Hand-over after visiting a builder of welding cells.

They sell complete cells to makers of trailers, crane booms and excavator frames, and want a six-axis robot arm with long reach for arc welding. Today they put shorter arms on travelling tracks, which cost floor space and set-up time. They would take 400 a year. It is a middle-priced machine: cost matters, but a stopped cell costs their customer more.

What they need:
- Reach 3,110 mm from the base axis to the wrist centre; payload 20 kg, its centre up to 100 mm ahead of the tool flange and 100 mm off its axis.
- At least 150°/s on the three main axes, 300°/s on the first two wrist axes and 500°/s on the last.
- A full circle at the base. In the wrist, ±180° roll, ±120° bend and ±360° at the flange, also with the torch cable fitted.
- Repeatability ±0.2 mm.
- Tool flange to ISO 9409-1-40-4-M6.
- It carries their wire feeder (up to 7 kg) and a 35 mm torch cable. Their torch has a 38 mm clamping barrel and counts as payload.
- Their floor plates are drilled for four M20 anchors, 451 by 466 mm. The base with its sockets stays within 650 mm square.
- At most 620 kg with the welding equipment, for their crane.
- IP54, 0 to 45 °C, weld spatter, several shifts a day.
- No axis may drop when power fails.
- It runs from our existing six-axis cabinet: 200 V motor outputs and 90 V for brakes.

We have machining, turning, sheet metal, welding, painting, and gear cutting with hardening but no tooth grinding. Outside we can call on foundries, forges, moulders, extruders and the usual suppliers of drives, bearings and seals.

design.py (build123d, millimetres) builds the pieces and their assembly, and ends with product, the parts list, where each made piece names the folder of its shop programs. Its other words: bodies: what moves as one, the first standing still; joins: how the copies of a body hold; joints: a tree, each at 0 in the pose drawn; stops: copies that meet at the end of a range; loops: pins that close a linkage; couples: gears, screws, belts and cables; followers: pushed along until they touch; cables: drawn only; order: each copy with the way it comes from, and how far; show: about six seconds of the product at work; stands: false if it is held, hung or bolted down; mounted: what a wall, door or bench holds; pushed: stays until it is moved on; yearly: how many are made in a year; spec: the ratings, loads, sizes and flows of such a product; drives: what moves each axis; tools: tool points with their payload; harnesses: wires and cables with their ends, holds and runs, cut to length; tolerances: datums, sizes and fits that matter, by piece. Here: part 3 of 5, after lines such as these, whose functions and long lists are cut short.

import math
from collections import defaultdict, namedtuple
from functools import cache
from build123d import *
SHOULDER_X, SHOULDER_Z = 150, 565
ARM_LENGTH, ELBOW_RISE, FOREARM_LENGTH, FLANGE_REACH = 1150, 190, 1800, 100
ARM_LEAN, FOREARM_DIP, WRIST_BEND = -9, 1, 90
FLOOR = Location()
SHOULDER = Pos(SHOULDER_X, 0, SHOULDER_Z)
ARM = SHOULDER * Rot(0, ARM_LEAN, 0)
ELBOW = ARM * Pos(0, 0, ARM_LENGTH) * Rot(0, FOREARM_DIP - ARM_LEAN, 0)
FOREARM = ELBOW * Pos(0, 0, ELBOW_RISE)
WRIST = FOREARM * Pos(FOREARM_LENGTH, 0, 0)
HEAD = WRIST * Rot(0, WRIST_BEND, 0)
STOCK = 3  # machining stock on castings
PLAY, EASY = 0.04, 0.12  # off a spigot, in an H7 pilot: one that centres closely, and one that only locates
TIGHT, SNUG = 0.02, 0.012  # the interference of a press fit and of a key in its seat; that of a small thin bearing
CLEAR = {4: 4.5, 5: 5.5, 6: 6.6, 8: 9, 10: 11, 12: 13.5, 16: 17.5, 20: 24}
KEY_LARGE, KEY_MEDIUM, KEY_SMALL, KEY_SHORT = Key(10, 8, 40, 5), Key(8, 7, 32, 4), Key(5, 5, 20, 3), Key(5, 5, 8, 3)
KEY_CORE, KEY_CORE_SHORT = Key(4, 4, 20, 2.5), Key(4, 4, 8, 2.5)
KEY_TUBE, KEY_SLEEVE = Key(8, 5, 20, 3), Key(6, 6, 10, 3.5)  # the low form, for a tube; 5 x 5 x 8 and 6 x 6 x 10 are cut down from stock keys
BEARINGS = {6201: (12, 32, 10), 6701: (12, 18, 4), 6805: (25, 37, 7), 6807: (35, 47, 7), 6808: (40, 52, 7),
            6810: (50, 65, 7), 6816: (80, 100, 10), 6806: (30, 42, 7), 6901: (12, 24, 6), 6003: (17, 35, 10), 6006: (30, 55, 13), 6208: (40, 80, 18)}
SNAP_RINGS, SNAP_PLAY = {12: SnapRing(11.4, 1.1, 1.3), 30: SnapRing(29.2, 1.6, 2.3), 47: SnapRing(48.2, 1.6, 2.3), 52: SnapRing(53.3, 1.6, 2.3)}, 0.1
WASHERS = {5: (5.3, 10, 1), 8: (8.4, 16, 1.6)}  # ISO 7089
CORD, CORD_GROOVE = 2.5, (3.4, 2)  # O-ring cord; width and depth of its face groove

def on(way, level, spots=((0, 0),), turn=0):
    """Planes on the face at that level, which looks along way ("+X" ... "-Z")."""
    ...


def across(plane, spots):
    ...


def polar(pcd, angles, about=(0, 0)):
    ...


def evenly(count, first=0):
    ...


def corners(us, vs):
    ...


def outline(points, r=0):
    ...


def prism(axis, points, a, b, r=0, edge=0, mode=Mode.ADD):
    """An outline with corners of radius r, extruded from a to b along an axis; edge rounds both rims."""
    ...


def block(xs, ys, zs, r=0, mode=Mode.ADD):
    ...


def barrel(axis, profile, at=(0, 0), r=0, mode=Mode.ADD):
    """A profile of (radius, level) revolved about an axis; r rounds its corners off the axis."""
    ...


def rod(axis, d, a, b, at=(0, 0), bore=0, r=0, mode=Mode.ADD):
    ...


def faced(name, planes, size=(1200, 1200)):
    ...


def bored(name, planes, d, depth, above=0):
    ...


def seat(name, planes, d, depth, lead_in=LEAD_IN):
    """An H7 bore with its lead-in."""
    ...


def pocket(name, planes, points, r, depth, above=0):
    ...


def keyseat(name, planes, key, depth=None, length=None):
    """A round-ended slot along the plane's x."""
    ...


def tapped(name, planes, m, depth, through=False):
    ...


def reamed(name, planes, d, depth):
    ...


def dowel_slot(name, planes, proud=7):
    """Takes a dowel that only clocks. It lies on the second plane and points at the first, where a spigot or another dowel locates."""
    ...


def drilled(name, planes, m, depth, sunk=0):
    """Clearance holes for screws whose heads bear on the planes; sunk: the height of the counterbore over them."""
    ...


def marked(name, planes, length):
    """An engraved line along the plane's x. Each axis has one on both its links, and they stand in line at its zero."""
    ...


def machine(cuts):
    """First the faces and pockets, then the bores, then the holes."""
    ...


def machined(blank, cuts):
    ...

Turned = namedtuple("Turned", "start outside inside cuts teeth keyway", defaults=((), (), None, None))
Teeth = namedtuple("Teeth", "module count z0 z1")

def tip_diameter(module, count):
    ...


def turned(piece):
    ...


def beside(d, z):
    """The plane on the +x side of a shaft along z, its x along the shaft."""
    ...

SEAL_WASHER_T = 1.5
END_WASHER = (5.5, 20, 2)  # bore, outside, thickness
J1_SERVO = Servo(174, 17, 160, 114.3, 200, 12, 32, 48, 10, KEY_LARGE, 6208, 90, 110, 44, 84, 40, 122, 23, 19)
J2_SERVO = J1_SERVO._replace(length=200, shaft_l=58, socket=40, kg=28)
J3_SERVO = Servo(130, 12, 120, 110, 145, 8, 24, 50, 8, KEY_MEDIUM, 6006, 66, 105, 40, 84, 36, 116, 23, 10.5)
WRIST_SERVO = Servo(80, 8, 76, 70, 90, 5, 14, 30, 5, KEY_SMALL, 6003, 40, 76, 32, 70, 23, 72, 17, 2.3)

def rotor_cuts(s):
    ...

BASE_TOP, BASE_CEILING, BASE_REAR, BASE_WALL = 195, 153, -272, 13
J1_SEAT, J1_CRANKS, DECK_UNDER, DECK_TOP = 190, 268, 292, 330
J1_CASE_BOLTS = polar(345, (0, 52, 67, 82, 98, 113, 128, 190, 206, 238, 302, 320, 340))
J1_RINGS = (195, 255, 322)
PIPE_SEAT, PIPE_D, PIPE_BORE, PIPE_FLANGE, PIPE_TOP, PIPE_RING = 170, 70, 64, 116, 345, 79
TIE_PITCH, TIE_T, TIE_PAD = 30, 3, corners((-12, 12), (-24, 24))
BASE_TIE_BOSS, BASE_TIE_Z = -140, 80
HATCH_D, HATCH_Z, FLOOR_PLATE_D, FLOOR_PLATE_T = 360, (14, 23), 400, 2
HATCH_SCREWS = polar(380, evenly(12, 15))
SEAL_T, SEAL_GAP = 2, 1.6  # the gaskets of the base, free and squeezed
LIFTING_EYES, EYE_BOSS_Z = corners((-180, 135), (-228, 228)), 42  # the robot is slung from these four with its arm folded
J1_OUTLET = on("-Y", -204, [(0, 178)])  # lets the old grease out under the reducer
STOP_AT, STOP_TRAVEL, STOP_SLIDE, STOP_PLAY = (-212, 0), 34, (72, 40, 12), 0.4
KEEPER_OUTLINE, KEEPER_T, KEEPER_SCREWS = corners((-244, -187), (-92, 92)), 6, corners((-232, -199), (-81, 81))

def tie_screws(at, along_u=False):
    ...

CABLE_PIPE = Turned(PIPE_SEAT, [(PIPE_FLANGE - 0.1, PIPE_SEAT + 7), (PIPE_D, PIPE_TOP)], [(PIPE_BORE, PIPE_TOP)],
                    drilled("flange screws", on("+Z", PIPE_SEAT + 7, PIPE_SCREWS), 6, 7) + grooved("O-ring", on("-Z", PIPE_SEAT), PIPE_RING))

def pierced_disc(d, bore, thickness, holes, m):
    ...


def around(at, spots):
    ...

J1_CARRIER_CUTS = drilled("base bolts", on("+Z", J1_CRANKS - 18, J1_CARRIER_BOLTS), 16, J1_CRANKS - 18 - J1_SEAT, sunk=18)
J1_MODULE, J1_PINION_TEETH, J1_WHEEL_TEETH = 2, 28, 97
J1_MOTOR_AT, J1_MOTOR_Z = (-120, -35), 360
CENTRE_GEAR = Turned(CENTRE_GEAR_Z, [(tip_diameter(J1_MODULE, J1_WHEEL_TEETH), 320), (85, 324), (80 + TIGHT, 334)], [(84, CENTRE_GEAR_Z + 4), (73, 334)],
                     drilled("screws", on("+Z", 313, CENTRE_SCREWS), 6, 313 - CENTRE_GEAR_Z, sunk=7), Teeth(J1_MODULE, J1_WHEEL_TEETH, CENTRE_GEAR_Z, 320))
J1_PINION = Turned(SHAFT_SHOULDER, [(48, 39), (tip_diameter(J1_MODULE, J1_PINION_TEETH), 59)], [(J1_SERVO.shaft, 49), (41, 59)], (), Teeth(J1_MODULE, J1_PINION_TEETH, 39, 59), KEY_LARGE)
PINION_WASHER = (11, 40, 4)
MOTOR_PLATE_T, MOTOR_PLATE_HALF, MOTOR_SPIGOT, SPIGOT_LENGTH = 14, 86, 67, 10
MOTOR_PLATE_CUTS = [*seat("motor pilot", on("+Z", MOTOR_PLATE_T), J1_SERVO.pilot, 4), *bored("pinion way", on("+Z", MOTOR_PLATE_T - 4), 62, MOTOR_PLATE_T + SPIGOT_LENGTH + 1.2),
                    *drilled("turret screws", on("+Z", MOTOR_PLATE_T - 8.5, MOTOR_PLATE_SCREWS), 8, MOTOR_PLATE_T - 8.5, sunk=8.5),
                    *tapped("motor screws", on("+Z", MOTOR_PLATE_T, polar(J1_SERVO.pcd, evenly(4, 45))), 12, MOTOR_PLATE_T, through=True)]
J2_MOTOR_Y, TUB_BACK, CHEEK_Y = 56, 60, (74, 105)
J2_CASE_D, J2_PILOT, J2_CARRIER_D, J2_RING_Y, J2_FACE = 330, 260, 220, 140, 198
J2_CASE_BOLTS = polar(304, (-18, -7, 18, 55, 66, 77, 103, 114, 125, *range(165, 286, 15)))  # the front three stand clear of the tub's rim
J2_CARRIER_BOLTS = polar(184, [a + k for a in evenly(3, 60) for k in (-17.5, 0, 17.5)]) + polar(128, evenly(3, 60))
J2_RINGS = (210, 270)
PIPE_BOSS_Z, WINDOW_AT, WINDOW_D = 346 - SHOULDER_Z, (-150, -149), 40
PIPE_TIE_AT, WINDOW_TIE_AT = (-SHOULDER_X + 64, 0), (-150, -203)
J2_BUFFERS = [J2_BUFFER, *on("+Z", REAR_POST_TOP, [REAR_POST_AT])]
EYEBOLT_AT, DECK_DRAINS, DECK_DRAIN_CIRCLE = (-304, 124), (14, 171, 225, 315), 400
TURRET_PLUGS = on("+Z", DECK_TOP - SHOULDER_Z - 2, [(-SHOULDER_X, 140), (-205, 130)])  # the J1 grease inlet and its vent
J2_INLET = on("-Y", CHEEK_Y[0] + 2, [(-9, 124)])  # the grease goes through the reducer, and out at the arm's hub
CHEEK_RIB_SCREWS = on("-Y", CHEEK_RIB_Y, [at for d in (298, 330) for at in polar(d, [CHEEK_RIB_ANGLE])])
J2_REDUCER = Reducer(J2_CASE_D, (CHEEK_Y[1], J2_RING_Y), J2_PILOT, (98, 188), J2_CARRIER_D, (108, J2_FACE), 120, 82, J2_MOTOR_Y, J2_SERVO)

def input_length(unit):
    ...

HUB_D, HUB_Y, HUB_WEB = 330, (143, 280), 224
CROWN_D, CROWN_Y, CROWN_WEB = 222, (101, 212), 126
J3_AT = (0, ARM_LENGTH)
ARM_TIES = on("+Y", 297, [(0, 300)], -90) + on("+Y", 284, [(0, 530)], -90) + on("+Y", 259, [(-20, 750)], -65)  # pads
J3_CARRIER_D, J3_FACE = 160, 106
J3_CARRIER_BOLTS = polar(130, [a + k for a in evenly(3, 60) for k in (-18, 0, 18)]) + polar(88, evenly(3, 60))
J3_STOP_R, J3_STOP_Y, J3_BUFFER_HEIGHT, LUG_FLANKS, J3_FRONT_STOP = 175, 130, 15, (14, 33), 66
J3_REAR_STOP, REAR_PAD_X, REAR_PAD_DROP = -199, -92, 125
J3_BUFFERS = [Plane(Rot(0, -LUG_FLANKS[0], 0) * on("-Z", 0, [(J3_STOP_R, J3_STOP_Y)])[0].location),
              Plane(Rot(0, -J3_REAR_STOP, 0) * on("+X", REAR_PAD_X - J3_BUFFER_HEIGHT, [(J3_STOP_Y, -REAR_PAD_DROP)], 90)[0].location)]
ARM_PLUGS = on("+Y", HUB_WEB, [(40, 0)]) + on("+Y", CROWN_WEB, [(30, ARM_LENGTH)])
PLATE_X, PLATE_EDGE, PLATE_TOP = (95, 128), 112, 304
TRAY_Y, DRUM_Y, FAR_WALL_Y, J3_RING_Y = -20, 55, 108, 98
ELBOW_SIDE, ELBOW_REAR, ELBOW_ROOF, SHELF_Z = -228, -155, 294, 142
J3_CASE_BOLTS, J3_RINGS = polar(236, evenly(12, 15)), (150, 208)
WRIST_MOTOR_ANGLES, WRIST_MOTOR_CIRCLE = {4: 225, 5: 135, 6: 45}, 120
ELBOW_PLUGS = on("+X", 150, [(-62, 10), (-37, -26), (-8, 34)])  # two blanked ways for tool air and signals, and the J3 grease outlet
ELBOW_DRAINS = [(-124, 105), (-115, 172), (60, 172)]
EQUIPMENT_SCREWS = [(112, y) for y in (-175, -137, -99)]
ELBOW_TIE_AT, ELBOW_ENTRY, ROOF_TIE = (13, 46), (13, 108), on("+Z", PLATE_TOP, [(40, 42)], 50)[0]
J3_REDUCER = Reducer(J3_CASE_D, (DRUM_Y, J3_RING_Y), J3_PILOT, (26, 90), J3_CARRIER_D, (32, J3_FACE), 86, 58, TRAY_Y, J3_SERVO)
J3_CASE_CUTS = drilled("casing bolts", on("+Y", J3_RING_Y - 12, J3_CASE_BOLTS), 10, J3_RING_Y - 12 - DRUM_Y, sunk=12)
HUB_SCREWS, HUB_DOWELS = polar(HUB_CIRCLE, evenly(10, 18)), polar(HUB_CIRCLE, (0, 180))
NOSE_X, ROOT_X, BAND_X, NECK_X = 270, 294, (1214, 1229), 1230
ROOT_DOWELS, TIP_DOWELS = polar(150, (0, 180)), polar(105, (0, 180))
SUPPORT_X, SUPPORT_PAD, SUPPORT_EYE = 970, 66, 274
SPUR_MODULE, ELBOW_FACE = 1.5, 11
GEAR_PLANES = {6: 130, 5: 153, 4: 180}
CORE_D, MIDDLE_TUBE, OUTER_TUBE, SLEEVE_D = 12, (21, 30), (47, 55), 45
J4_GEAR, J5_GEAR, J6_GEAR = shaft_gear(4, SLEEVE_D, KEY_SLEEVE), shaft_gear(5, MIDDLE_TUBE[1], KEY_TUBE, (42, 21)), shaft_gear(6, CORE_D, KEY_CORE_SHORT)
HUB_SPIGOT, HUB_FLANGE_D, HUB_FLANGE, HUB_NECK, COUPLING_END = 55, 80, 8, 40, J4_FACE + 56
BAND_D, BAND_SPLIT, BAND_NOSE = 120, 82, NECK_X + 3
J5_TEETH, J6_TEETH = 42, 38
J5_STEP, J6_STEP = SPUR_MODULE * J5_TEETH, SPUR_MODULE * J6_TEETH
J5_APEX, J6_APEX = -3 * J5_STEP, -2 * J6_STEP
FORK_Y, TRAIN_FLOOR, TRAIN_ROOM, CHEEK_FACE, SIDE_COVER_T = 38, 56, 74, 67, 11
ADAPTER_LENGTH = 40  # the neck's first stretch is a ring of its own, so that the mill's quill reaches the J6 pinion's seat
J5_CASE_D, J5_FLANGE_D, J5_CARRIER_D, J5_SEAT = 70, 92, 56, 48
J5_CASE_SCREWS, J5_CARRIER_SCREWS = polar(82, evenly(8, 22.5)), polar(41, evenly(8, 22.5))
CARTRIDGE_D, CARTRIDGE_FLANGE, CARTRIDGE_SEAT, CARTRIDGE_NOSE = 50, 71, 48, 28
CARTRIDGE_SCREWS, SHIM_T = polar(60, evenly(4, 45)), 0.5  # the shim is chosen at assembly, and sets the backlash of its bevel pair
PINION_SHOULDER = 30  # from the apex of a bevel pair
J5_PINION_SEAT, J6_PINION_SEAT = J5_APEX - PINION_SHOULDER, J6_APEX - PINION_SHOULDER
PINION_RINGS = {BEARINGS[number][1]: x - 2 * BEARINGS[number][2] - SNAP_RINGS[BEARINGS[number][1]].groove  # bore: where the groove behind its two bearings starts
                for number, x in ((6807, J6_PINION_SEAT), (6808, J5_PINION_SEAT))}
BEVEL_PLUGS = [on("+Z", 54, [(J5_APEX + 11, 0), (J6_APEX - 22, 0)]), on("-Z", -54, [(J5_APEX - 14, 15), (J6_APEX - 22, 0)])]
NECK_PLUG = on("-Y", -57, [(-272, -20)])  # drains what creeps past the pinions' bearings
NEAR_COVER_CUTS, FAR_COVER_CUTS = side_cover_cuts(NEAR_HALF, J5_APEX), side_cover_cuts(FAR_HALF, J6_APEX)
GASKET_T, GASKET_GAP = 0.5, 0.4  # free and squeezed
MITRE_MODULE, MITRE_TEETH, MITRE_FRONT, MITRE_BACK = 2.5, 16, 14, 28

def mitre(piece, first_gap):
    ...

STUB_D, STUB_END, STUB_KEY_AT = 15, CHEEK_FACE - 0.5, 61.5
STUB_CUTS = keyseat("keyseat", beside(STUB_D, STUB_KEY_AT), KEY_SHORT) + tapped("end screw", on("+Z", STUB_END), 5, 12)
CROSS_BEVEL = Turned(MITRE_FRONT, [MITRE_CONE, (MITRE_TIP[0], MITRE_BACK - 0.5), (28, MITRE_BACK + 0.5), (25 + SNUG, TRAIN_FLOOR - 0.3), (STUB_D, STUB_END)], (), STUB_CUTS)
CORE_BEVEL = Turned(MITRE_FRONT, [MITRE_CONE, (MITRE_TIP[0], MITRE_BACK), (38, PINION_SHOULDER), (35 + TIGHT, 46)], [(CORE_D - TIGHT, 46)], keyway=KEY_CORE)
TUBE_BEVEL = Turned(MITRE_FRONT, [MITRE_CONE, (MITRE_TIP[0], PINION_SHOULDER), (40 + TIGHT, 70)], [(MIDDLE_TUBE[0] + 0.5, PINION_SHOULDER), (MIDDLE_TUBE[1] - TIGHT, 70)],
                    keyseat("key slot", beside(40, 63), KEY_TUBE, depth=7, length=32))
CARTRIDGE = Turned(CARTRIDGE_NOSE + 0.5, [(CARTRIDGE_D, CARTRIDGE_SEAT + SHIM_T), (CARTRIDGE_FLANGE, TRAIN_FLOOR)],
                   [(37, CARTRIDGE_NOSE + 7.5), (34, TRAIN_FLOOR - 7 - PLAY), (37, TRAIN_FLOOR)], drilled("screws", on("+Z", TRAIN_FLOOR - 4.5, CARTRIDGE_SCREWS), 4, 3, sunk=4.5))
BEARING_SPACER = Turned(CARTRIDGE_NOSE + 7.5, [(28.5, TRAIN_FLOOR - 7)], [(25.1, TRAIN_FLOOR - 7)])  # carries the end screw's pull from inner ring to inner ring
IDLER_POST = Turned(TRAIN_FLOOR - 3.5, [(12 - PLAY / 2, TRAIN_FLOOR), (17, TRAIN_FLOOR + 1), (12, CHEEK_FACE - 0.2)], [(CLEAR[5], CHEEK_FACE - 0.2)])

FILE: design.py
def train_gear(count, idler=False):
    z0, z1 = TRAIN_FLOOR + 1, CHEEK_FACE
    tip, teeth = (tip_diameter(SPUR_MODULE, count), z1), Teeth(SPUR_MODULE, count, z0, z1)
    return Turned(z0, [tip], [(BEARINGS[6201][1] - TIGHT, z1)], (), teeth) if idler else Turned(TRAIN_FLOOR, [(28, z0), tip], [(STUB_D, z1)], (), teeth, KEY_SHORT)


J5_SPUR, J5_IDLER, J6_SPUR, J6_IDLER = train_gear(J5_TEETH), train_gear(J5_TEETH, True), train_gear(J6_TEETH), train_gear(J6_TEETH, True)
HALF_MITRE_PITCH = 180 / MITRE_TEETH


def make_cross_bevel():
    return mitre(CROSS_BEVEL, 0)


def make_core_bevel():
    return mitre(CORE_BEVEL, HALF_MITRE_PITCH)


def make_tube_bevel():
    return mitre(TUBE_BEVEL, HALF_MITRE_PITCH)


def make_cartridge():
    return turned(CARTRIDGE)


def make_bearing_spacer():
    return turned(BEARING_SPACER)


def make_cartridge_shim():
    return pierced_disc(CARTRIDGE_FLANGE, CARTRIDGE_D + 0.5, SHIM_T, CARTRIDGE_SCREWS, 4)


def make_idler_post():
    return turned(IDLER_POST)


def make_j5_spur():
    return turned(J5_SPUR)


def make_j5_idler():
    return turned(J5_IDLER)


def make_j6_spur():
    return turned(J6_SPUR)


def make_j6_idler():
    return turned(J6_IDLER)


def grooves_beside(d, x, width):
    """Where the grooves of the two snap rings start that hold a bearing or a gear on its shaft."""
    return x - SNAP_RINGS[d].groove, x + width


# The three nested shafts, z along the forearm's x. The inner two are located by their bevel pinions, and float at the elbow
Shaft = namedtuple("Shaft", "bore d z0 z1 cuts grooves", defaults=((), ()))
CORE_KEYS = beside(CORE_D, GEAR_PLANES[6] + ELBOW_FACE / 2) + beside(CORE_D, FOREARM_LENGTH + J6_APEX - 33)
MIDDLE_KEYS = beside(MIDDLE_TUBE[1], GEAR_PLANES[5] + J5_GEAR.inside[0][1] / 2) + beside(MIDDLE_TUBE[1], FOREARM_LENGTH + J5_APEX - 59)
CORE_BEARINGS = [185 + 440 * k for k in range(4)]
GEAR_GROOVES = {n: grooves_beside(gear.inside[0][0], GEAR_PLANES[n], gear.inside[0][1]) for n, gear in ((5, J5_GEAR), (6, J6_GEAR))}
CORE_SHAFT = Shaft(0, CORE_D, PLATE_X[1] - BEARINGS[6201][2], FOREARM_LENGTH + J6_APEX - 18, keyseat("elbow end", CORE_KEYS[:1], KEY_CORE_SHORT) + keyseat("wrist end", CORE_KEYS[1:], KEY_CORE),
                   [*GEAR_GROOVES[6], *[z for x in CORE_BEARINGS for z in grooves_beside(CORE_D, x, BEARINGS[6701][2])]])
MIDDLE_SHAFT = Shaft(*MIDDLE_TUBE, GEAR_PLANES[5] - 4, FOREARM_LENGTH + J5_PINION_SEAT,
                     keyseat("elbow end", MIDDLE_KEYS[:1], KEY_TUBE) + keyseat("wrist end", MIDDLE_KEYS[1:], KEY_TUBE), GEAR_GROOVES[5])
OUTER_SHAFT = Shaft(*OUTER_TUBE, COUPLING_END + HUB_NECK, BAND_X[0] - HUB_NECK)


def long_shaft(shaft):
    with BuildPart() as part:
        rod("Z", shaft.d, shaft.z0, shaft.z1, bore=shaft.bore)
        for z in shaft.grooves:
            rod("Z", shaft.d + 1, z, z + SNAP_RINGS[shaft.d].groove, bore=SNAP_RINGS[shaft.d].groove_d, mode=Mode.SUBTRACT)
        machine(shaft.cuts)
    return part.part


def make_core_shaft():
    return long_shaft(CORE_SHAFT)


def make_middle_shaft():
    return long_shaft(MIDDLE_SHAFT)


def make_damping_ring():
    """It is stretched over a bearing of the core shaft, and holds it without play in the drawn bore of the middle shaft"""
    _, outside, width = BEARINGS[6701]
    with BuildPart() as part:
        rod("Z", MIDDLE_TUBE[0] + 0.4, -1, width + 1, bore=outside - 1.6, r=0.4)
        rod("Z", outside - 0.1, 0, width, mode=Mode.SUBTRACT)
    return part.part


def make_outer_shaft():
    return long_shaft(OUTER_SHAFT)


# The J5 reducer's z points out of the near cheek.
HEAD_HALF, J5_FACE = 36.5, 33
J5_CASE_CUTS = drilled("screws", on("+Z", TRAIN_FLOOR - 4.5, J5_CASE_SCREWS), 4, 3.5, sunk=4.5)
J5_CARRIER_CUTS = drilled("screws", on("+Z", 49, J5_CARRIER_SCREWS), 5, 49 - J5_FACE, sunk=6)


def make_j5_reducer_case():
    with BuildPart() as part:
        rod("Z", J5_CASE_D - PLAY, FORK_Y, J5_SEAT, bore=J5_CARRIER_D + 0.1)
        rod("Z", J5_FLANGE_D, J5_SEAT, TRAIN_FLOOR, bore=J5_CARRIER_D + 0.1)
        rod("Z", J5_CARRIER_D + 7, 41.95, 51.05, mode=Mode.SUBTRACT)
        machine(J5_CASE_CUTS)
    return part.part


def make_j5_reducer_carrier():
    with BuildPart() as part:
        rod("Z", J5_CARRIER_D - PLAY, J5_FACE, TRAIN_FLOOR - 1, bore=20.1)
        rod("Z", J5_CARRIER_D + 6, 42, 51, bore=50)  # lobed discs
        rod("Z", 25, 41.95, 51.05, mode=Mode.SUBTRACT)
        machine(J5_CARRIER_CUTS)
    return part.part


def make_j5_reducer_input():
    return turned(Turned(J5_FACE + 2, [(20, 42), (24, 51), (20, TRAIN_FLOOR), (STUB_D, STUB_END)], (), STUB_CUTS))


# ================================================================ head and J6 (frame HEAD: x points to the flange)
HEAD_D, HEAD_NOSE, J6_CASE_D, J6_PILOT, J6_CARRIER_D, J6_FACE = 84, 54, 72, 52, 48, 84
J6_CASE_SCREWS = polar(62, evenly(6, 30))
J6_CASE_END, COLLAR_T, FLANGE_SCREWS, FLANGE_DOWEL = 76, 5, polar(60, evenly(6)), polar(37, [180])
HEAD_PLUGS = [on(way, int(way[0] + "1") * (HEAD_D / 2 - 2)) for way in ("+Z", "-Z")]  # grease in and out
TOOL_SCREWS, TOOL_DOWEL = polar(40, evenly(4, 45)), polar(40, [0])  # ISO 9409-1-40-4-M6


@cache
def head_casting():
    with BuildPart() as part:
        rod("Y", HEAD_D, -HEAD_HALF - STOCK, HEAD_HALF + STOCK, r=4)
        rod("X", J6_CASE_D, 0, HEAD_NOSE + STOCK)
        rod("Y", 54, -20, 60, r=4, mode=Mode.SUBTRACT)
        rod("X", 42, 0, 70, mode=Mode.SUBTRACT)
    return part.part


HEAD_CUTS = [
    *faced("reducer side", on("-Y", -HEAD_HALF)),
    *seat("J5 pilot", on("-Y", -HEAD_HALF), J5_CARRIER_D, HEAD_HALF - J5_FACE),
    *tapped("J5 screws", on("-Y", -J5_FACE, J5_CARRIER_SCREWS), 5, 13, through=True),
    *faced("bearing side", on("+Y", HEAD_HALF)),
    *seat("pivot bearing", on("+Y", HEAD_HALF), BEARINGS[6810][1] - TIGHT, 7),
    *bored("bearing relief", on("+Y", HEAD_HALF - 7), 60, 2),
    *faced("nose", on("+X", HEAD_NOSE)),
    *seat("J6 pilot", on("+X", HEAD_NOSE), J6_PILOT, 4),
    *bored("bevel room", on("+X", HEAD_NOSE - 4), 47, 38),
    *tapped("J6 screws", on("+X", HEAD_NOSE, J6_CASE_SCREWS), 4, 11),
    *[cut for plug in HEAD_PLUGS for cut in bored("plug face", plug, 11, 0, 2) + tapped("plug", plug, 6, 13, through=True)],
    *marked("J5 zero", on("+Z", HEAD_D / 2, [(0, HEAD_HALF - 9)], 90), 16),
    *marked("J6 zero", on("+Z", J6_CASE_D / 2, [(HEAD_NOSE - 6, 0)]), 14)]


def make_head():
    return machined(head_casting(), HEAD_CUTS)


J6_CASE_CUTS = drilled("screws", on("+Z", J6_CASE_END - 6, J6_CASE_SCREWS), 4, J6_CASE_END - 6 - HEAD_NOSE, sunk=6)
J6_CARRIER_CUTS = (tapped("flange screws", on("+Z", J6_FACE, FLANGE_SCREWS), 5, J6_FACE - J6_CASE_END - 1, through=True) + reamed("dowel", on("+Z", J6_FACE, FLANGE_DOWEL), 6, 8)
                   + bored("ways to the case screws", on("+Z", J6_FACE, J6_CASE_SCREWS), 7.5, J6_FACE - J6_CASE_END))
J6_INPUT_CUTS = keyseat("keyseat", beside(CORE_D, 33), KEY_CORE) + tapped("end screw", on("-Z", MITRE_FRONT + 0.5), 5, 12)


def make_j6_reducer_case():
    with BuildPart() as part:
        barrel("Z", [(0, HEAD_NOSE - 3), ((J6_PILOT - PLAY) / 2, HEAD_NOSE - 3), ((J6_PILOT - PLAY) / 2, HEAD_NOSE), (J6_CASE_D / 2, HEAD_NOSE),
                     (J6_CASE_D / 2, J6_CASE_END - 0.5), (J6_CASE_D / 2 - 0.5, J6_CASE_END), (0, J6_CASE_END)])
        rod("Z", 20.1, 40, 90, mode=Mode.SUBTRACT)
        rod("Z", J6_CARRIER_D + 0.1, HEAD_NOSE + 2, 90, mode=Mode.SUBTRACT)
        rod("Z", J6_CARRIER_D + 6, 58.95, 69.05, mode=Mode.SUBTRACT)
        machine(J6_CASE_CUTS)
    return part.part


def make_j6_reducer_carrier():
    with BuildPart() as part:
        rod("Z", J6_CARRIER_D, HEAD_NOSE + 3, J6_FACE)
        rod("Z", J6_CASE_D, J6_CASE_END + 1, J6_FACE)
        rod("Z", J6_CARRIER_D + 5, 59, 69)  # lobed discs
        rod("Z", 25 - PLAY, J6_FACE, J6_FACE + 3)
        rod("Z", 20.1, 50, 76, mode=Mode.SUBTRACT)
        rod("Z", 25, 58.95, 69.05, mode=Mode.SUBTRACT)
        machine(J6_CARRIER_CUTS)
    return part.part


def make_j6_reducer_input():
    return turned(Turned(MITRE_FRONT + 0.5, [(CORE_D - TIGHT, 46), (20, 59), (24, 69), (20, 75)], (), J6_INPUT_CUTS))


TOOL_FLANGE = Turned(J6_FACE, [(J6_CASE_D, J6_FACE + COLLAR_T), (50, FLANGE_REACH)], [(25, FLANGE_REACH)],  # ISO 9409-1: spigot 50 h8, recess 25 H7
                     drilled("screws", on("+Z", J6_FACE + COLLAR_T, FLANGE_SCREWS), 5, COLLAR_T) + tapped("tool screws", on("+Z", FLANGE_REACH, TOOL_SCREWS), 6, 10)
                     + reamed("tool dowel", on("+Z", FLANGE_REACH, TOOL_DOWEL), 6, 10) + dowel_slot("reducer dowel", on("-Z", J6_FACE, [(0, 0), *FLANGE_DOWEL]), proud=8)
                     + marked("J6 zero", on("+Y", J6_CASE_D / 2, [(0, J6_FACE + COLLAR_T / 2)], 90), COLLAR_T + 2))


def make_tool_flange():
    return turned(TOOL_FLANGE)


# ================================================================ welding equipment
SENSOR_D, SENSOR_END = 73, 170
SENSOR_SCREWS = polar(36, evenly(4))
SENSOR_CUTS = (drilled("flange screws", on("+Z", FLANGE_REACH + 12, TOOL_SCREWS), 6, 12, sunk=SENSOR_END - FLANGE_REACH - 12)
               + tapped("bracket screws", on("+Z", SENSOR_END, SENSOR_SCREWS), 6, 14) + reamed("dowel", on("-Z", FLANGE_REACH, TOOL_DOWEL), 6, 8))


def make_shock_sensor():
    return turned(Turned(FLANGE_REACH - 4, [(25 - PLAY, FLANGE_REACH), (SENSOR_D - 3, 118), (SENSOR_D - 9, 122), (SENSOR_D - 3, 128), (SENSOR_D - 9, 132), (SENSOR_D - 3, 150),
                                            (SENSOR_D, 166), (56, SENSOR_END)], (), SENSOR_CUTS))


# Bracket, cap and torch lie in the frame TOOL: z points up the J6 axis to the wrist centre, x toward the torch.
TOOL = HEAD * Rot(0, -90, 0)
TORCH_TILT, TORCH_WAIST, CLAMP_HALF, CLAMP_LENGTH, CLAMP_GAP, CAP_T = 17, 38, 30, 44, 0.5, 27
TORCH = Pos(144, 0, -220) * Rot(0, TORCH_TILT, 0)
CLAMP_SCREWS = corners((-24.5, 24.5), (-12, 12))


def by_torch(x, z):
    at = (TORCH * Pos(x, 0, z)).position
    return at.X, at.Z


BRACKET_UNDER = -216
BRACKET_OUTLINE = [(-29, -SENSOR_END), (-29, BRACKET_UNDER), (56, BRACKET_UNDER), by_torch(-32, -CLAMP_LENGTH / 2), by_torch(-CLAMP_GAP, -CLAMP_LENGTH / 2),
                   by_torch(-CLAMP_GAP, CLAMP_LENGTH / 2), by_torch(-78, CLAMP_LENGTH / 2), (29, -SENSOR_END)]
CLAMP_FACE = Plane(TORCH * on("+X", -CLAMP_GAP)[0].location)
BRACKET_CUTS = [*drilled("sensor screws", on("-Z", -SENSOR_END - 28, SENSOR_SCREWS), 6, 28, sunk=-BRACKET_UNDER - SENSOR_END - 28),
                *[cut for way, y, side in (("-Y", -CLAMP_HALF, 1), ("+Y", CLAMP_HALF, -1))
                  for cut in pocket("waist", on(way, y), [(x, side * z) for x, z in ((30, -150), (30, -260), (96, -260), (128, -150))], 11, 16)],
                *bored("torch seat", [Plane(TORCH * Pos(0, 0, CLAMP_LENGTH / 2))], TORCH_WAIST, CLAMP_LENGTH),
                *tapped("cap screws", across(CLAMP_FACE, CLAMP_SCREWS), 5, 12)]
CAP_CUTS = bored("torch seat", on("+Z", CLAMP_LENGTH / 2), TORCH_WAIST, CLAMP_LENGTH) + drilled("screws", on("+X", 10, CLAMP_SCREWS), 5, 10 - CLAMP_GAP, sunk=CAP_T - 10)
CAP_OUTLINE = [(CLAMP_GAP, -CLAMP_HALF - 1), (14, -CLAMP_HALF - 1), (CAP_T, -14), (CAP_T, 14), (14, CLAMP_HALF + 1), (CLAMP_GAP, CLAMP_HALF + 1)]


def bracket_profile():
    with BuildSketch() as sketch:
        add(outline(BRACKET_OUTLINE))
        fillet(sketch.vertices().sort_by_distance(BRACKET_OUTLINE[2])[0], 40)
    return sketch.sketch


def make_torch_bracket():
    with BuildPart() as part:
        extrude(Plane.XZ * bracket_profile(), CLAMP_HALF, both=True)
        machine(BRACKET_CUTS)
    return part.part


def make_torch_cap():
    with BuildPart() as part:
        prism("Z", CAP_OUTLINE, -CLAMP_LENGTH / 2, CLAMP_LENGTH / 2)
        machine(CAP_CUTS)
    return part.part


TORCH_TOP, NECK_START, NECK_RADIUS, NECK_BEND = 150, -132, 190, 19


def make_torch():
    half = CLAMP_LENGTH / 2 + 0.5
    with BuildPart() as part:
        barrel("Z", [(0, TORCH_TOP), (21, TORCH_TOP), (25, 140), (24, 84), (28, 80), (28, 34), (23, 30), (23, half), (TORCH_WAIST / 2, half), (TORCH_WAIST / 2, -half),
                     (27, -half), (27, -40), (25, -42), (27, -44), (26, -64), (17, -68), (16, -90), (14, -92), (13, -112), (9, -118), (9, NECK_START), (0, NECK_START)])
        with BuildSketch(Plane.XY.offset(NECK_START)):
            Circle(9)
        revolve(axis=Axis((-NECK_RADIUS, 0, NECK_START), (0, 1, 0)), revolution_arc=NECK_BEND)
        with BuildPart(mode=Mode.PRIVATE) as nozzle:
            barrel("Z", [(0, 0), (11, 0), (12, -3), (12, -48), (8, -72), (6.5, -72), (6.5, -56), (3, -56), (2.5, -73), (0.6, -73), (0.6, -82), (0, -82)])
        add(Pos(-NECK_RADIUS, 0, NECK_START) * Rot(0, NECK_BEND, 0) * Pos(NECK_RADIUS, 0, 0) * nozzle.part)
    return part.part


FEEDER_X, FEEDER_Y, FEEDER_Z, FEEDER_PLATE_T = (-180, 38), (-205, -45), (348, 503), 6
FEEDER_OUTLET, FEEDER_SCREWS = (-88, 418), corners((-150, 5), (-170, -80))
FEEDER_CUTS = tapped("foot screws", on("-Z", PLATE_TOP + FEEDER_PLATE_T, FEEDER_SCREWS), 8, 16)

def make_wire_feeder():
    (x0, x1), (y0, y1), (z0, z1) = FEEDER_X, FEEDER_Y, FEEDER_Z
    with BuildPart() as part:
        block(FEEDER_X, FEEDER_Y, FEEDER_Z, r=9)
        prism("Z", corners((x0 + 12, x1 - 14), (y0 + 16, y1 - 16)), PLATE_TOP + FEEDER_PLATE_T, z0, r=12)  # insulating foot
        with BuildSketch(Plane.XZ.offset(-y0)):
            with Locations(*[(x, z) for x in (-132, -22) for z in (368, 388, 408, 456, 478)]):
                SlotOverall(66, 10)
        extrude(amount=-8, mode=Mode.SUBTRACT)  # vents
        for inset in (24, 48):  # the steps round the outlet
            prism("X", corners((y0 + inset, y1 - 6 - inset / 6), (z0 + inset / 2, z1 - inset + 6)), x1 - 5, x1 + inset / 6, r=26, edge=1.5)
        barrel("X", [(0, x1), (25, x1), (25, x1 + 26), (20, x1 + 30), (20, x1 + 40), (0, x1 + 40)], FEEDER_OUTLET)
        rod("X", 26, x1 - 2, x1 + 14, (y0 + 26, z0 + 36), r=2)  # inching button
        rod("X", 48, x0 - 26, x0 + 2, (-90, 410), r=2)  # hose inlet
        for y in (-180, -155, -130):
            rod("X", 14, x0 - 16, x0 + 2, (y, 368))
        machine(FEEDER_CUTS)
    return part.part


def feeder_plate_flat():
    with BuildSketch() as sketch:
        add(outline(corners((FEEDER_X[0] + 8, PLATE_X[1] - 3), (-192, -52)), 10))
        with Locations(*FEEDER_SCREWS, *EQUIPMENT_SCREWS):
            Circle(CLEAR[8] / 2, mode=Mode.SUBTRACT)
        with Locations((-72, -125)):
            RectangleRounded(110, 60, 15, mode=Mode.SUBTRACT)
    return sketch.sketch


def make_feeder_plate():
    with BuildPart() as part:
        extrude(feeder_plate_flat(), FEEDER_PLATE_T)
    return part.part


# Angles of sheet steel: the foot lies on z = 0 with its screws on x = 0, and the leg's outer face stands at x = reach.
Angle = namedtuple("Angle", "t reach heel width radius")
TIE_BRACKET, TIE_POST, CABLE_SUPPORT = Angle(TIE_T, 44, 9, 46, 4), Angle(4, 28, 9, 46, 6), Angle(6, 34, 10, 46, 10)
TONGUE, TONGUE_LENGTH, EYE_BORE = 16, 40, 48
POST_RISE = 165  # lifts the turret's tie high over the pipe, so that the twist of J1 spreads over a long stretch


def foot_flat(angle, length):
    with BuildSketch() as sketch:
        add(outline(corners((-angle.heel, length), (-angle.width / 2, angle.width / 2))))
        fillet(sketch.vertices().group_by(Axis.X)[0], 4)
        with Locations(*tie_screws((0, 0))):
            Circle(CLEAR[6] / 2, mode=Mode.SUBTRACT)
    return sketch.sketch


def tongue_flat(rise=0):
    """A tongue with a hammer head, round which the cable tie goes."""
    tongue = [(10, TIE_BRACKET.width / 2), (12, TONGUE / 2), (TONGUE_LENGTH - 14, TONGUE / 2), (TONGUE_LENGTH - 13, 11), (TONGUE_LENGTH - 8, 11)]
    side = [(0, TIE_BRACKET.width / 2), *around((rise, 0), tongue)]
    return outline([(x, -y) for x, y in side] + side[::-1])


def post_flat():
    length = SUPPORT_EYE - SUPPORT_PAD - CABLE_SUPPORT.t - CABLE_SUPPORT.radius
    with BuildSketch() as sketch:
        Rectangle(length, CABLE_SUPPORT.width, align=(Align.MIN, Align.CENTER))
        with Locations((length, 0)):
            Circle(EYE_BORE / 2 + 6)
            Circle(EYE_BORE / 2, mode=Mode.SUBTRACT)
    return sketch.sketch


def bent(angle, leg):
    outer = angle.radius + angle.t
    with BuildPart() as part:
        extrude(foot_flat(angle, angle.reach - outer), angle.t)
        revolve(part.faces().sort_by(Axis.X)[-1], Axis((angle.reach - outer, 0, outer), (0, -1, 0)), 90)
        extrude(Plane((angle.reach, 0, outer), (0, 0, 1), (-1, 0, 0)) * leg, angle.t, dir=(-1, 0, 0))
    return part.part


def make_tie_bracket():
    return bent(TIE_BRACKET, tongue_flat())


def make_tie_post():
    return bent(TIE_POST, tongue_flat(POST_RISE))


def make_cable_support():
    return bent(CABLE_SUPPORT, post_flat())


def tie_plate_flat():
    with BuildSketch() as sketch:
        add(foot_flat(TIE_BRACKET, 10))
        with Locations((10, 0)):
            add(tongue_flat())
    return sketch.sketch


def make_tie_plate():
    with BuildPart() as part:
        extrude(tie_plate_flat(), TIE_T)
    return part.part


def make_grommet():
    t = CABLE_SUPPORT.t
    with BuildPart() as part:
        rod("Z", EYE_BORE + 6, -5, t + 5, bore=38, r=2)
        rod("Z", EYE_BORE + 10, 0, t, bore=EYE_BORE, mode=Mode.SUBTRACT)
    return part.part


# ================================================================ where each copy sits, and the order of assembly
PLACES, BODIES, JOINS, JOINTS, LOOPS, COUPLES, ORDER = defaultdict(list), defaultdict(list), [], [], [], [], []


def at(frame, planes):
    return [frame * plane.location for plane in planes]


def spot(frame, *xyz):
    return [round(v, 3) for v in (frame * Pos(*xyz)).position]


def way(frame, *xyz):
    return [round(v, 6) for v in (frame * Pos(*(xyz or (0, 0, 1)))).position - frame.position]


def new(piece, body, place):
    PLACES[piece].append(place)
    BODIES[body].append(f"{piece}-{len(PLACES[piece])}")
    return BODIES[body][-1]


def put(steps, names, source, travel):
    """travel: how far along source, or that and the moves that lead on out."""
    way_in = {"path": [[v * travel[0] for v in source], *travel[1:]]} if isinstance(travel, tuple) else {"from": source, "travel": travel}
    steps.append({"put": names, **(way_in if any("put" in step for step in steps) else {})})


def fit(steps, piece, body, places, travel=40, source=None, press=None):
    """Adds copies of a piece in one step. They come along their own z unless source is given; press names the copy that they are pressed into."""
    places = places if isinstance(places, list) else [places]
    names = [new(piece, body, place) for place in places]
    put(steps, names, source or way(places[0]), travel)
    JOINS.extend([name, press, "press"] for name in names if press)
    return names[0]


def mount(steps, name, group, source, travel):
    steps.append({"group": name, "steps": group})
    put(steps, ["@" + name], source, travel)


def screws(steps, m, length, body, places, travel=0, together=99):
    """together: how many go in at one step."""
    return [fit(steps, f"Screw M{m}x{length}", body, places[k:k + together], travel or length + 4) for k in range(0, len(places), together)][0]


def scoop_screws(steps, m, length, angles, planes):
    """Two screws in each scoop of the forearm; their washers are laid in from outside."""
    for outward, *pair in zip(polar(120, angles), planes[::2], planes[1::2]):
        fit(steps, f"Washer M{m}", "elbow", at(FOREARM, pair), (3, way(FOREARM, 0, *outward)))
        screws(steps, m, length, "elbow", at(FOREARM, [plane.offset(WASHERS[m][2]) for plane in pair]))


def sealed_screws(steps, m, length, body, places):
    fit(steps, f"Seal washer M{m}", body, places, 10)
    screws(steps, m, length, body, [place * Pos(0, 0, SEAL_WASHER_T) for place in places])


def o_ring(steps, bore, body, face, grooved_first):
    """face looks toward what comes next; the groove is in the piece that is there, or in the next."""
    lift = CORD / 2 - (CORD - CORD_GROOVE[1]) / 2
    fit(steps, f"O-ring {bore}", body, face * Pos(0, 0, -lift if grooved_first else lift), 20)


def bearing(steps, number, place, inner, outer, source, travel=40):
    """inner and outer are the bodies of the two rings."""
    rings = [new(f"Bearing {number} {ring} ring", body, place) for ring, body in (("inner", inner), ("outer", outer))]
    put(steps, rings, source, travel)
    return rings


def pressed(rings, shaft=None, housing=None):
    """One ring of each bearing is pressed; the other is a push fit."""
    JOINS.extend([ring, host, "press"] for ring, host in zip(rings, (shaft, housing)) if host)


def key_name(key):
    return f"Key {key.b}x{key.h}x{key.length}"


def hinge(name, carrier, frame, travel=None, **others):
    body = {"J1": "turret", "J2": "lower arm", "J3": "elbow", "J4": "wrist", "J5": "head", "J6": "flange"}.get(name, name)
    JOINTS.append({"name": name, "type": "hinge", "on": carrier, "moves": body, "at": spot(frame, 0, 0, 0), "axis": way(frame), **({"range": travel, "after": {f"J{n}": others.get(f"J{n}", 0) for n in SERVOS if f"J{n}" != name}} if travel else {})})


def couple(follows, drive, ratio, follower, driver, **more):
    COUPLES.append({"follows": follows, "drive": drive, "ratio": ratio, "between": [follower, driver], **more})


def keyed(gear, carrier, shaft, place, bore):
    """The wrist's axes are coupled: a shaft is carried round by the axis before its own, and its key passes both turns on to a gear that meshes on the link behind."""
    hinge(gear, carrier, place)
    LOOPS.append({"between": [shaft, gear], "at": spot(place, bore / 2, 0, 0), "axis": way(place)})


SERVOS = {1: ("J1", J1_SERVO), 2: ("J2", J2_SERVO), 3: ("J3", J3_SERVO), **{n: ("Wrist", WRIST_SERVO) for n in (4, 5, 6)}}
MOTORS = {}


def servo(n, body, place, turn=0):
    """A servo on the bench with its key and O-ring: gives the group's steps and the frame of its shaft."""
    name, s = SERVOS[n]
    shaft, width, group = place * Rot(0, 0, turn), BEARINGS[s.bearing][2], []
    names = [new(f"{name} servo housing", body, place), new(f"{name} servo stator", body, place), new(f"{name} servo rotor", f"J{n} rotor", shaft),
             new(f"{name} coder cap", body, place * Pos(0, 0, -s.length - s.brake_l)), new(f"{name} coder board", body, place * Pos(0, 0, -s.length - s.brake_l)),
             new(f"{name} servo brake", body, place * Pos(0, 0, -s.length)),
             *[new(f"{name} servo bearing", body, place * Pos(0, 0, z - width)) for z in (-4, -s.length)]]
    put(group, names, None, 0)
    fit(group, key_name(s.key), f"J{n} rotor", at(shaft, rotor_cuts(s)[0].planes), 12, press=names[2])
    fit(group, f"O-ring {s.ring}", body, place * Pos(0, 0, -CORD_GROOVE[1] / 2), s.shaft_l + 5)
    hinge(f"J{n} rotor", body, place)
    MOTORS[n] = (names, place)
    return group, shaft


def servo_screws(steps, n, body, length, *out):
    s, place = SERVOS[n][1], MOTORS[n][1]
    screws(steps, s.bolt, length, body, at(place, on("-Z", -s.flange_t, polar(s.pcd, evenly(4, 45)))), (s.length + s.brake_l + length - s.flange_t + 2, *out), together=1)


def tie_mount(steps, piece, body, place, length=12):
    name = fit(steps, piece, body, place, 15)
    screws(steps, 6, length, body, at(place, on("+Z", TIE_POST.t if piece == "Tie post" else TIE_T, tie_screws((0, 0)))))
    return name, place


def end_screw(steps, body, face, length=12):
    fit(steps, "End washer", body, face, 15)
    screws(steps, 5, length, body, [face * Pos(0, 0, END_WASHER[2])])


UP, DOWN, LEFT, RIGHT, AHEAD, BEHIND = [0, 0, 1], [0, 0, -1], [0, 1, 0], [0, -1, 0], way(FOREARM, 1, 0, 0), way(FOREARM, -1, 0, 0)
ALONG_X, FLIP = on("+X", 0)[0].location, Rot(180, 0, 0)
TIES = {}

# ---------------------------------------------------------------- base and J1
bench = []
base = fit(bench, "Base", "base", FLOOR)
TIES["base"] = tie_mount(bench, "Tie plate", "base", on("-Z", BASE_TIE_Z, [(BASE_TIE_BOSS, 0)])[0].location)
fit(bench, "Floor gasket", "base", at(FLOOR, on("-Z", HATCH_Z[0] + (SEAL_T - SEAL_GAP) / 2)), 25)
fit(bench, "Floor plate", "base", at(FLOOR, on("-Z", HATCH_Z[0] - SEAL_GAP)), 25)
screws(bench, 5, 12, "base", at(FLOOR, on("-Z", HATCH_Z[0] - SEAL_GAP - FLOOR_PLATE_T, HATCH_SCREWS)))
mount(ORDER, "base", bench, UP, 50)
fit(ORDER, "Eyebolt", "base", at(FLOOR, on("+Z", EYE_BOSS_Z, LIFTING_EYES)), 30)
fit(ORDER, "Grease plug M16", "base", at(FLOOR, J1_OUTLET), 20)
stop_slide = fit(ORDER, "Stop slide", "stop slide", at(FLOOR, on("+Z", BASE_TOP - STOP_SLIDE[2], [STOP_AT], 90)), 20)
fit(ORDER, "Stop keeper", "base", Pos(0, 0, BASE_TOP))
screws(ORDER, 8, 20, "base", at(FLOOR, on("+Z", BASE_TOP + KEEPER_T, KEEPER_SCREWS)))
JOINTS.append({"name": "stop slide", "type": "slide", "on": "base", "moves": "stop slide", "at": [*STOP_AT, BASE_TOP - STOP_SLIDE[2] / 2], "axis": LEFT, "range": [-STOP_TRAVEL, STOP_TRAVEL]})
o_ring(ORDER, PIPE_RING, "base", Pos(0, 0, PIPE_SEAT), False)
pipe = fit(ORDER, "Cable pipe", "base", FLOOR)
screws(ORDER, 6, 16, "base", at(FLOOR, CABLE_PIPE.cuts[0].planes))
for ring in J1_RINGS[:2]:
    o_ring(ORDER, ring, "base", Pos(0, 0, J1_SEAT), False)
j1_carrier = new("J1 reducer carrier", "base", FLOOR)
put(ORDER, [j1_carrier, new("J1 reducer case", "turret", FLOOR)], UP, 170)
screws(ORDER, 16, 80, "base", at(FLOOR, J1_CARRIER_CUTS[0].planes))
TO_J1_MOTOR = math.degrees(math.atan2(J1_MOTOR_AT[1], J1_MOTOR_AT[0]))
bench = []  # both bearings are pressed on at the bench; their outer rings slide into carrier and turret
j1_input = fit(bench, "J1 reducer input", "centre gear", Rot(0, 0, TO_J1_MOTOR))
lower = bearing(bench, 6816, Pos(0, 0, J1_CRANKS - 10), "centre gear", "base", DOWN)
centre_gear = fit(bench, "Centre gear", "centre gear", Rot(0, 0, TO_J1_MOTOR), 60)
screws(bench, 6, 20, "centre gear", at(Rot(0, 0, TO_J1_MOTOR), CENTRE_GEAR.cuts[0].planes))
upper = bearing(bench, 6816, Pos(0, 0, CENTRE_GEAR.outside[1][1]), "centre gear", "turret", UP)
mount(ORDER, "centre gear", bench, UP, 100)
o_ring(ORDER, J1_RINGS[2], "turret", Pos(0, 0, DECK_UNDER), True)
turret = fit(ORDER, "Turret", "turret", SHOULDER, 80)
pressed(lower, j1_input)
pressed(upper, centre_gear)
screws(ORDER, 12, 45, "turret", at(FLOOR, on("+Z", DECK_TOP - 12, [p for p in J1_CASE_BOLTS if p[1] < TUB_BACK])), (110, [0, -60, 0], [0, -200, 200]))
screws(ORDER, 12, 45, "turret", at(FLOOR, on("+Z", DECK_TOP - 12, [p for p in J1_CASE_BOLTS if p[1] > TUB_BACK])), 95)
fit(ORDER, "Pipe seal", "turret", Pos(0, 0, PIPE_TOP - 1) * FLIP, 30, UP, press=turret)
fit(ORDER, "Pipe liner", "base", FLOOR, 205, press=pipe)
fit(ORDER, "Grease plug M12", "turret", at(SHOULDER, TURRET_PLUGS), 15)
fit(ORDER, "Eyebolt", "turret", at(SHOULDER, on("+Z", DECK_TOP - SHOULDER_Z + 2, [EYEBOLT_AT])), 30)
for place in at(SHOULDER, J2_BUFFERS):
    fit(ORDER, "J2 buffer", "turret", place, 20)
fit(ORDER, "Grease plug M12", "turret", at(SHOULDER, J2_INLET), 15)
screws(ORDER, 4, 8, "turret", at(SHOULDER, CHEEK_RIB_SCREWS))
TIES["window"] = tie_mount(ORDER, "Tie bracket", "turret", at(SHOULDER, on("+Y", CHEEK_Y[1], [WINDOW_TIE_AT], 90))[0])
hinge("J1", "base", Pos(0, 0, J1_CRANKS - 30), [-180, 180])
hinge("centre gear", "turret", Pos(0, 0, DECK_TOP))
couple("centre gear", "J1", 34.86, j1_input, j1_carrier, unit=True)

# ---------------------------------------------------------------- J2 and the lower arm
o_ring(ORDER, J2_RINGS[1], "turret", at(SHOULDER, on("+Y", CHEEK_Y[1]))[0], False)
j2_carrier = new("J2 reducer carrier", "lower arm", ARM)
put(ORDER, [new("J2 reducer case", "turret", SHOULDER), j2_carrier], LEFT, 60)
screws(ORDER, 12, 40, "turret", at(SHOULDER, on("-Y", CHEEK_Y[0] + 10, J2_CASE_BOLTS)))
TIES["pipe"] = tie_mount(ORDER, "Tie post", "turret", at(SHOULDER, on("+Z", PIPE_BOSS_Z, [PIPE_TIE_AT], 180))[0])
o_ring(ORDER, J2_RINGS[0], "lower arm", at(ARM, on("+Y", J2_FACE))[0], True)
fit(ORDER, "Lower arm", "lower arm", ARM, 120, LEFT)
sealed_screws(ORDER, 16, 50, "lower arm", at(ARM, on("+Y", HUB_WEB, J2_CARRIER_BOLTS)))
bench, shaft = servo(2, "turret", at(SHOULDER, on("+Y", J2_MOTOR_Y, turn=180))[0])
j2_input = fit(bench, "J2 reducer input", "J2 rotor", shaft, 70)
screws(bench, 10, 100, "J2 rotor", [shaft * Pos(0, 0, input_length(J2_REDUCER))])
mount(ORDER, "J2 servo", bench, RIGHT, 320)
servo_screws(ORDER, 2, "turret", 35)
MOTOR_PLATE = Pos(*J1_MOTOR_AT, J1_MOTOR_Z - MOTOR_PLATE_T)
fit(ORDER, "Motor plate", "turret", MOTOR_PLATE, (60, [0, -50, 0], [0, -60, 300]))
screws(ORDER, 8, 20, "turret", at(MOTOR_PLATE, MOTOR_PLATE_CUTS[2].planes))
bench, shaft = servo(1, "turret", on("-Z", J1_MOTOR_Z, [J1_MOTOR_AT], -90)[0].location, -90 - TO_J1_MOTOR + 180 / J1_PINION_TEETH)
j1_pinion = fit(bench, "J1 pinion", "J1 rotor", shaft, 70)
fit(bench, "Pinion washer", "J1 rotor", shaft * Pos(0, 0, J1_PINION.inside[0][1]), 10)
screws(bench, 10, 25, "J1 rotor", [shaft * Pos(0, 0, J1_PINION.inside[0][1] + PINION_WASHER[2])])
mount(ORDER, "J1 servo", bench, UP, (64.5, [0, -50, 0], [0, -60, 260]))
servo_screws(ORDER, 1, "turret", 30)
for k, place in enumerate(at(ARM, ARM_TIES)):
    TIES[f"arm{k + 1}"] = tie_mount(ORDER, "Tie plate", "lower arm", place)
hinge("J2", "turret", at(SHOULDER, on("+Y", J2_RING_Y))[0], [-90 - ARM_LEAN, 135 - ARM_LEAN])
couple("J1 rotor", "centre gear", J1_WHEEL_TEETH / J1_PINION_TEETH, j1_pinion, centre_gear)
couple("J2 rotor", "J2", 139, j2_input, j2_carrier, unit=True)

# ---------------------------------------------------------------- J3 and the elbow
bench = []
casing = fit(bench, "Elbow casing", "elbow", ELBOW)
fit(bench, "Blanking plug", "elbow", [at(ELBOW, on("+Y", FAR_WALL_Y if z > SHELF_Z else DRUM_Y - 3, [(x, z)]))[0] for x, z in ELBOW_DRAINS], 12, press=casing)
o_ring(bench, J3_RINGS[1], "elbow", at(ELBOW, on("+Y", DRUM_Y))[0], False)
j3_carrier = new("J3 reducer carrier", "lower arm", ARM * Pos(0, 0, ARM_LENGTH))
put(bench, [new("J3 reducer case", "elbow", ELBOW), j3_carrier], LEFT, 100)
screws(bench, 10, 50, "elbow", at(ELBOW, J3_CASE_CUTS[0].planes))
o_ring(bench, J3_RINGS[0], "lower arm", at(ARM, on("+Y", J3_FACE, [J3_AT]))[0], True)
mount(ORDER, "elbow casing", bench, RIGHT, 60)
sealed_screws(ORDER, 12, 40, "lower arm", at(ARM, on("+Y", CROWN_WEB, around(J3_AT, J3_CARRIER_BOLTS))))
fit(ORDER, "Grease plug M12", "lower arm", at(ARM, ARM_PLUGS), 15)
bench, shaft = servo(3, "elbow", at(ELBOW, on("+Y", TRAY_Y, turn=90))[0])
j3_input = fit(bench, "J3 reducer input", "J3 rotor", shaft, 60)
screws(bench, 8, 90, "J3 rotor", [shaft * Pos(0, 0, input_length(J3_REDUCER))])
mount(ORDER, "J3 servo", bench, RIGHT, 360)
servo_screws(ORDER, 3, "elbow", 30)
fit(ORDER, "Grease plug M16", "elbow", at(ELBOW, ELBOW_PLUGS), 20)
for place in at(ELBOW, J3_BUFFERS):
    fit(ORDER, "J3 buffer", "elbow", place, 20)
TIES["roof"] = tie_mount(ORDER, "Tie plate", "elbow", ELBOW * ROOF_TIE.location)
ELBOW_BENT = FOREARM_DIP - ARM_LEAN
hinge("J3", "lower arm", at(ELBOW, on("+Y", J3_RING_Y))[0], [J3_REAR_STOP + 2 - ELBOW_BENT, J3_FRONT_STOP - 2 - ELBOW_BENT])
couple("J3 rotor", "J3", -121, j3_input, j3_carrier, unit=True)

# ---------------------------------------------------------------- the wrist, built on the bench; each bevel pinion comes on its shaft
ROLL, TWIST = FOREARM * ALONG_X, HEAD * ALONG_X
TURNED_TO = {n: ROLL * Rot(0, 0, angle) for n, angle in WRIST_MOTOR_ANGLES.items()}


def snap_ring(steps, d, body, x):
    fit(steps, f"Snap ring {d}", body, ROLL * Pos(0, 0, x + SNAP_PLAY / 2), x, BEHIND)


wrist, shafts, pinions, gears = [], {}, {}, {}
housing = fit(wrist, "Wrist housing", "wrist", WRIST)
for n, piece, body, key, planes, number, apex in ((6, "Core bevel", "core shaft", KEY_CORE, CORE_KEYS, 6807, J6_APEX), (5, "Tube bevel", "middle shaft", KEY_TUBE, MIDDLE_KEYS, 6808, J5_APEX)):
    bench, place, bore = [], TURNED_TO[n] * Pos(0, 0, FOREARM_LENGTH + apex) * FLIP, BEARINGS[number][1]
    shafts[n] = fit(bench, body.capitalize(), body, TURNED_TO[n])
    fit(bench, key_name(key), body, at(TURNED_TO[n], planes[1:]), 10, press=shafts[n])
    pinions[n] = fit(bench, piece, body, place, 45, AHEAD, press=shafts[n])
    for z in (PINION_SHOULDER, PINION_SHOULDER + 7):
        pressed(bearing(bench, number, place * Pos(0, 0, z), body, "wrist", BEHIND, CORE_SHAFT.z1), pinions[n])
    for x in CORE_BEARINGS[::-1] if n == 6 else ():
        rear, front = grooves_beside(CORE_D, x, BEARINGS[6701][2])
        snap_ring(bench, CORE_D, body, front)
        steady = []
        bearing(steady, 6701, ROLL * Pos(0, 0, x), body, "middle shaft", BEHIND)
        fit(steady, "Damping ring", "middle shaft", ROLL * Pos(0, 0, x), 10, press="Middle shaft-1")
        mount(bench, f"steady bearing at {x}", steady, BEHIND, x)
        snap_ring(bench, CORE_D, body, rear)
    mount(wrist, f"J{n} bevel pinion", bench, BEHIND, CORE_SHAFT.z1)
    snap_ring(wrist, bore, "wrist", FOREARM_LENGTH + PINION_RINGS[bore])


def cheek(side, x):
    return at(WRIST, on(side, 0, [(x, 0)]))[0]


def spur(steps, piece, body, place, shaft, own_body=None):
    fit(steps, key_name(KEY_SHORT), body, at(place, STUB_CUTS[0].planes), 8, press=shaft)
    name = fit(steps, piece, own_body or body, place, 20)
    end_screw(steps, body, place * Pos(0, 0, CHEEK_FACE))
    return name


def cartridge(body, place, gear, own_body=None):
    """A cross bevel in its two bearings, with the spur gear on its outer end."""
    group = []
    bevel = fit(group, "Cross bevel", body, place)
    pressed(bearing(group, 6805, place * Pos(0, 0, CARTRIDGE.start), body, "wrist", way(place)), bevel)
    fit(group, "Bearing spacer", body, place)
    fit(group, "Cartridge", "wrist", place)
    pressed(bearing(group, 6805, place * Pos(0, 0, TRAIN_FLOOR - 7), body, "wrist", way(place)), bevel)
    fit(wrist, "Cartridge shim", "wrist", place * Pos(0, 0, CARTRIDGE_SEAT), 25)
    mount(wrist, body, group, way(place), 60)
    screws(wrist, 4, 12, "wrist", at(place, CARTRIDGE.cuts[0].planes))
    return bevel, spur(wrist, gear, body, place, bevel, own_body)


def idler(body, place, piece):
    group = []
    fit(wrist, "Idler post", "wrist", place, 20)
    gear = fit(group, piece, body, place)
    pressed(bearing(group, 6201, place * Pos(0, 0, TRAIN_FLOOR + 1), "wrist", body, way(place), 15), housing=gear)
    mount(wrist, body, group, way(place), 20)
    end_screw(wrist, "wrist", place * Pos(0, 0, CHEEK_FACE), 25)
    hinge(body, "wrist", place * Pos(0, 0, STUB_KEY_AT))
    return gear


bench, unit = [], []
j6_carrier, j6_input = new("J6 reducer carrier", "flange", TWIST), new("J6 reducer input", "J6 input", TWIST)
put(unit, [new("J6 reducer case", "head", TWIST), j6_carrier, j6_input], None, 0)
fit(unit, key_name(KEY_CORE), "J6 input", at(TWIST, J6_INPUT_CUTS[0].planes), 10, press=j6_input)
head_bevel = fit(unit, "Core bevel", "head bevel", TWIST, 40, way(TWIST, 0, 0, -1))
end_screw(unit, "J6 input", TWIST * Pos(0, 0, MITRE_FRONT) * FLIP)
head = fit(bench, "Head", "head", HEAD)
for plug in HEAD_PLUGS:
    fit(bench, "Grease plug M6", "head", at(HEAD, plug), 10)
pivot_rings = bearing(bench, 6810, cheek("+Y", 0) * Pos(0, 0, HEAD_HALF - 7), "wrist", "head", LEFT, 15)
mount(bench, "J6 reducer", unit, way(TWIST), 60)
screws(bench, 4, 25, "head", at(TWIST, J6_CASE_CUTS[0].planes))
mount(wrist, "head", bench, AHEAD, 110)
J5_HALF_PITCH, J6_HALF_PITCH = Rot(0, 0, 180 / J5_TEETH), Rot(0, 0, 180 / J6_TEETH)
carrier_place = at(HEAD, on("-Y", 0))[0]
j5_carrier, j5_input = new("J5 reducer carrier", "head", carrier_place), new("J5 reducer input", "J5 input", cheek("-Y", 0) * J5_HALF_PITCH)
put(wrist, [new("J5 reducer case", "wrist", cheek("-Y", 0)), j5_carrier, j5_input], RIGHT, 45)
screws(wrist, 4, 12, "wrist", at(cheek("-Y", 0), J5_CASE_CUTS[0].planes))
screws(wrist, 5, 25, "head", at(carrier_place, J5_CARRIER_CUTS[0].planes))
j5_train = [spur(wrist, "J5 spur", "J5 input", cheek("-Y", 0) * J5_HALF_PITCH, j5_input)]
j5_bevel, j5_last = cartridge("J5 cross shaft", cheek("-Y", J5_APEX), "J5 spur")
j5_train += [idler("J5 front idler", cheek("-Y", -J5_STEP), "J5 idler"), idler("J5 rear idler", cheek("-Y", -2 * J5_STEP) * J5_HALF_PITCH, "J5 idler"), j5_last]
pivot_bevel, j6_first = cartridge("pivot shaft", cheek("+Y", 0), "J6 spur", "pivot spur")
j6_bevel, j6_last = cartridge("J6 cross shaft", cheek("+Y", J6_APEX), "J6 spur")
j6_train = [j6_first, idler("J6 idler", cheek("+Y", -J6_STEP) * J6_HALF_PITCH, "J6 idler"), j6_last]
pressed(pivot_rings, housing=head)
for piece, side, cuts in (("Near cover", "-Y", NEAR_COVER_CUTS), ("Far cover", "+Y", FAR_COVER_CUTS)):
    fit(wrist, piece.replace("cover", "gasket"), "wrist", cheek(side, 0) * Pos(0, 0, CHEEK_FACE + (GASKET_GAP - GASKET_T) / 2), 20)
    place = cheek(side, 0) * Pos(0, 0, CHEEK_FACE + GASKET_GAP)
    fit(wrist, piece, "wrist", place, 20)
    screws(wrist, 5, 16, "wrist", at(place, cuts[-2].planes))
    fit(wrist, "Grease plug M6", "wrist", at(place, cuts[-1].planes), 10)
for plugs in (*BEVEL_PLUGS, NECK_PLUG):
    fit(wrist, "Grease plug M6", "wrist", at(WRIST, plugs), 10)

# ---------------------------------------------------------------- J4 and the forearm, threaded over the shafts from their elbow end
fit(wrist, "Dowel", "wrist", at(FOREARM, on("-X", BAND_NOSE + ADAPTER_LENGTH + 8, HUB_DOWELS[:1])), 20, press=housing)
fit(wrist, "Wrist adapter", "wrist", ROLL, NECK_X, BEHIND)
bench, roll_ring, band = [], new("Roll bearing inner ring", "wrist", FOREARM), new("Roll bearing outer ring", "elbow", FOREARM)
put(bench, [roll_ring, band], None, 0)
fit(bench, "Dowel", "wrist", at(FOREARM, on("+X", BAND_NOSE - 9, HUB_DOWELS[1:])), 20, press=roll_ring)
fit(bench, "Dowel", "wrist", at(FOREARM, on("-X", BAND_X[0] + 9, HUB_DOWELS[:1])), 20, press=roll_ring)
fit(bench, "Dowel", "elbow", at(FOREARM, on("-X", BAND_X[0] + 9, TIP_DOWELS)), 20, press=band)
mount(wrist, "roll bearing", bench, BEHIND, NECK_X)
bench, HUBS = [], (ROLL * Pos(0, 0, BAND_X[0]) * FLIP, ROLL * Pos(0, 0, COUPLING_END))
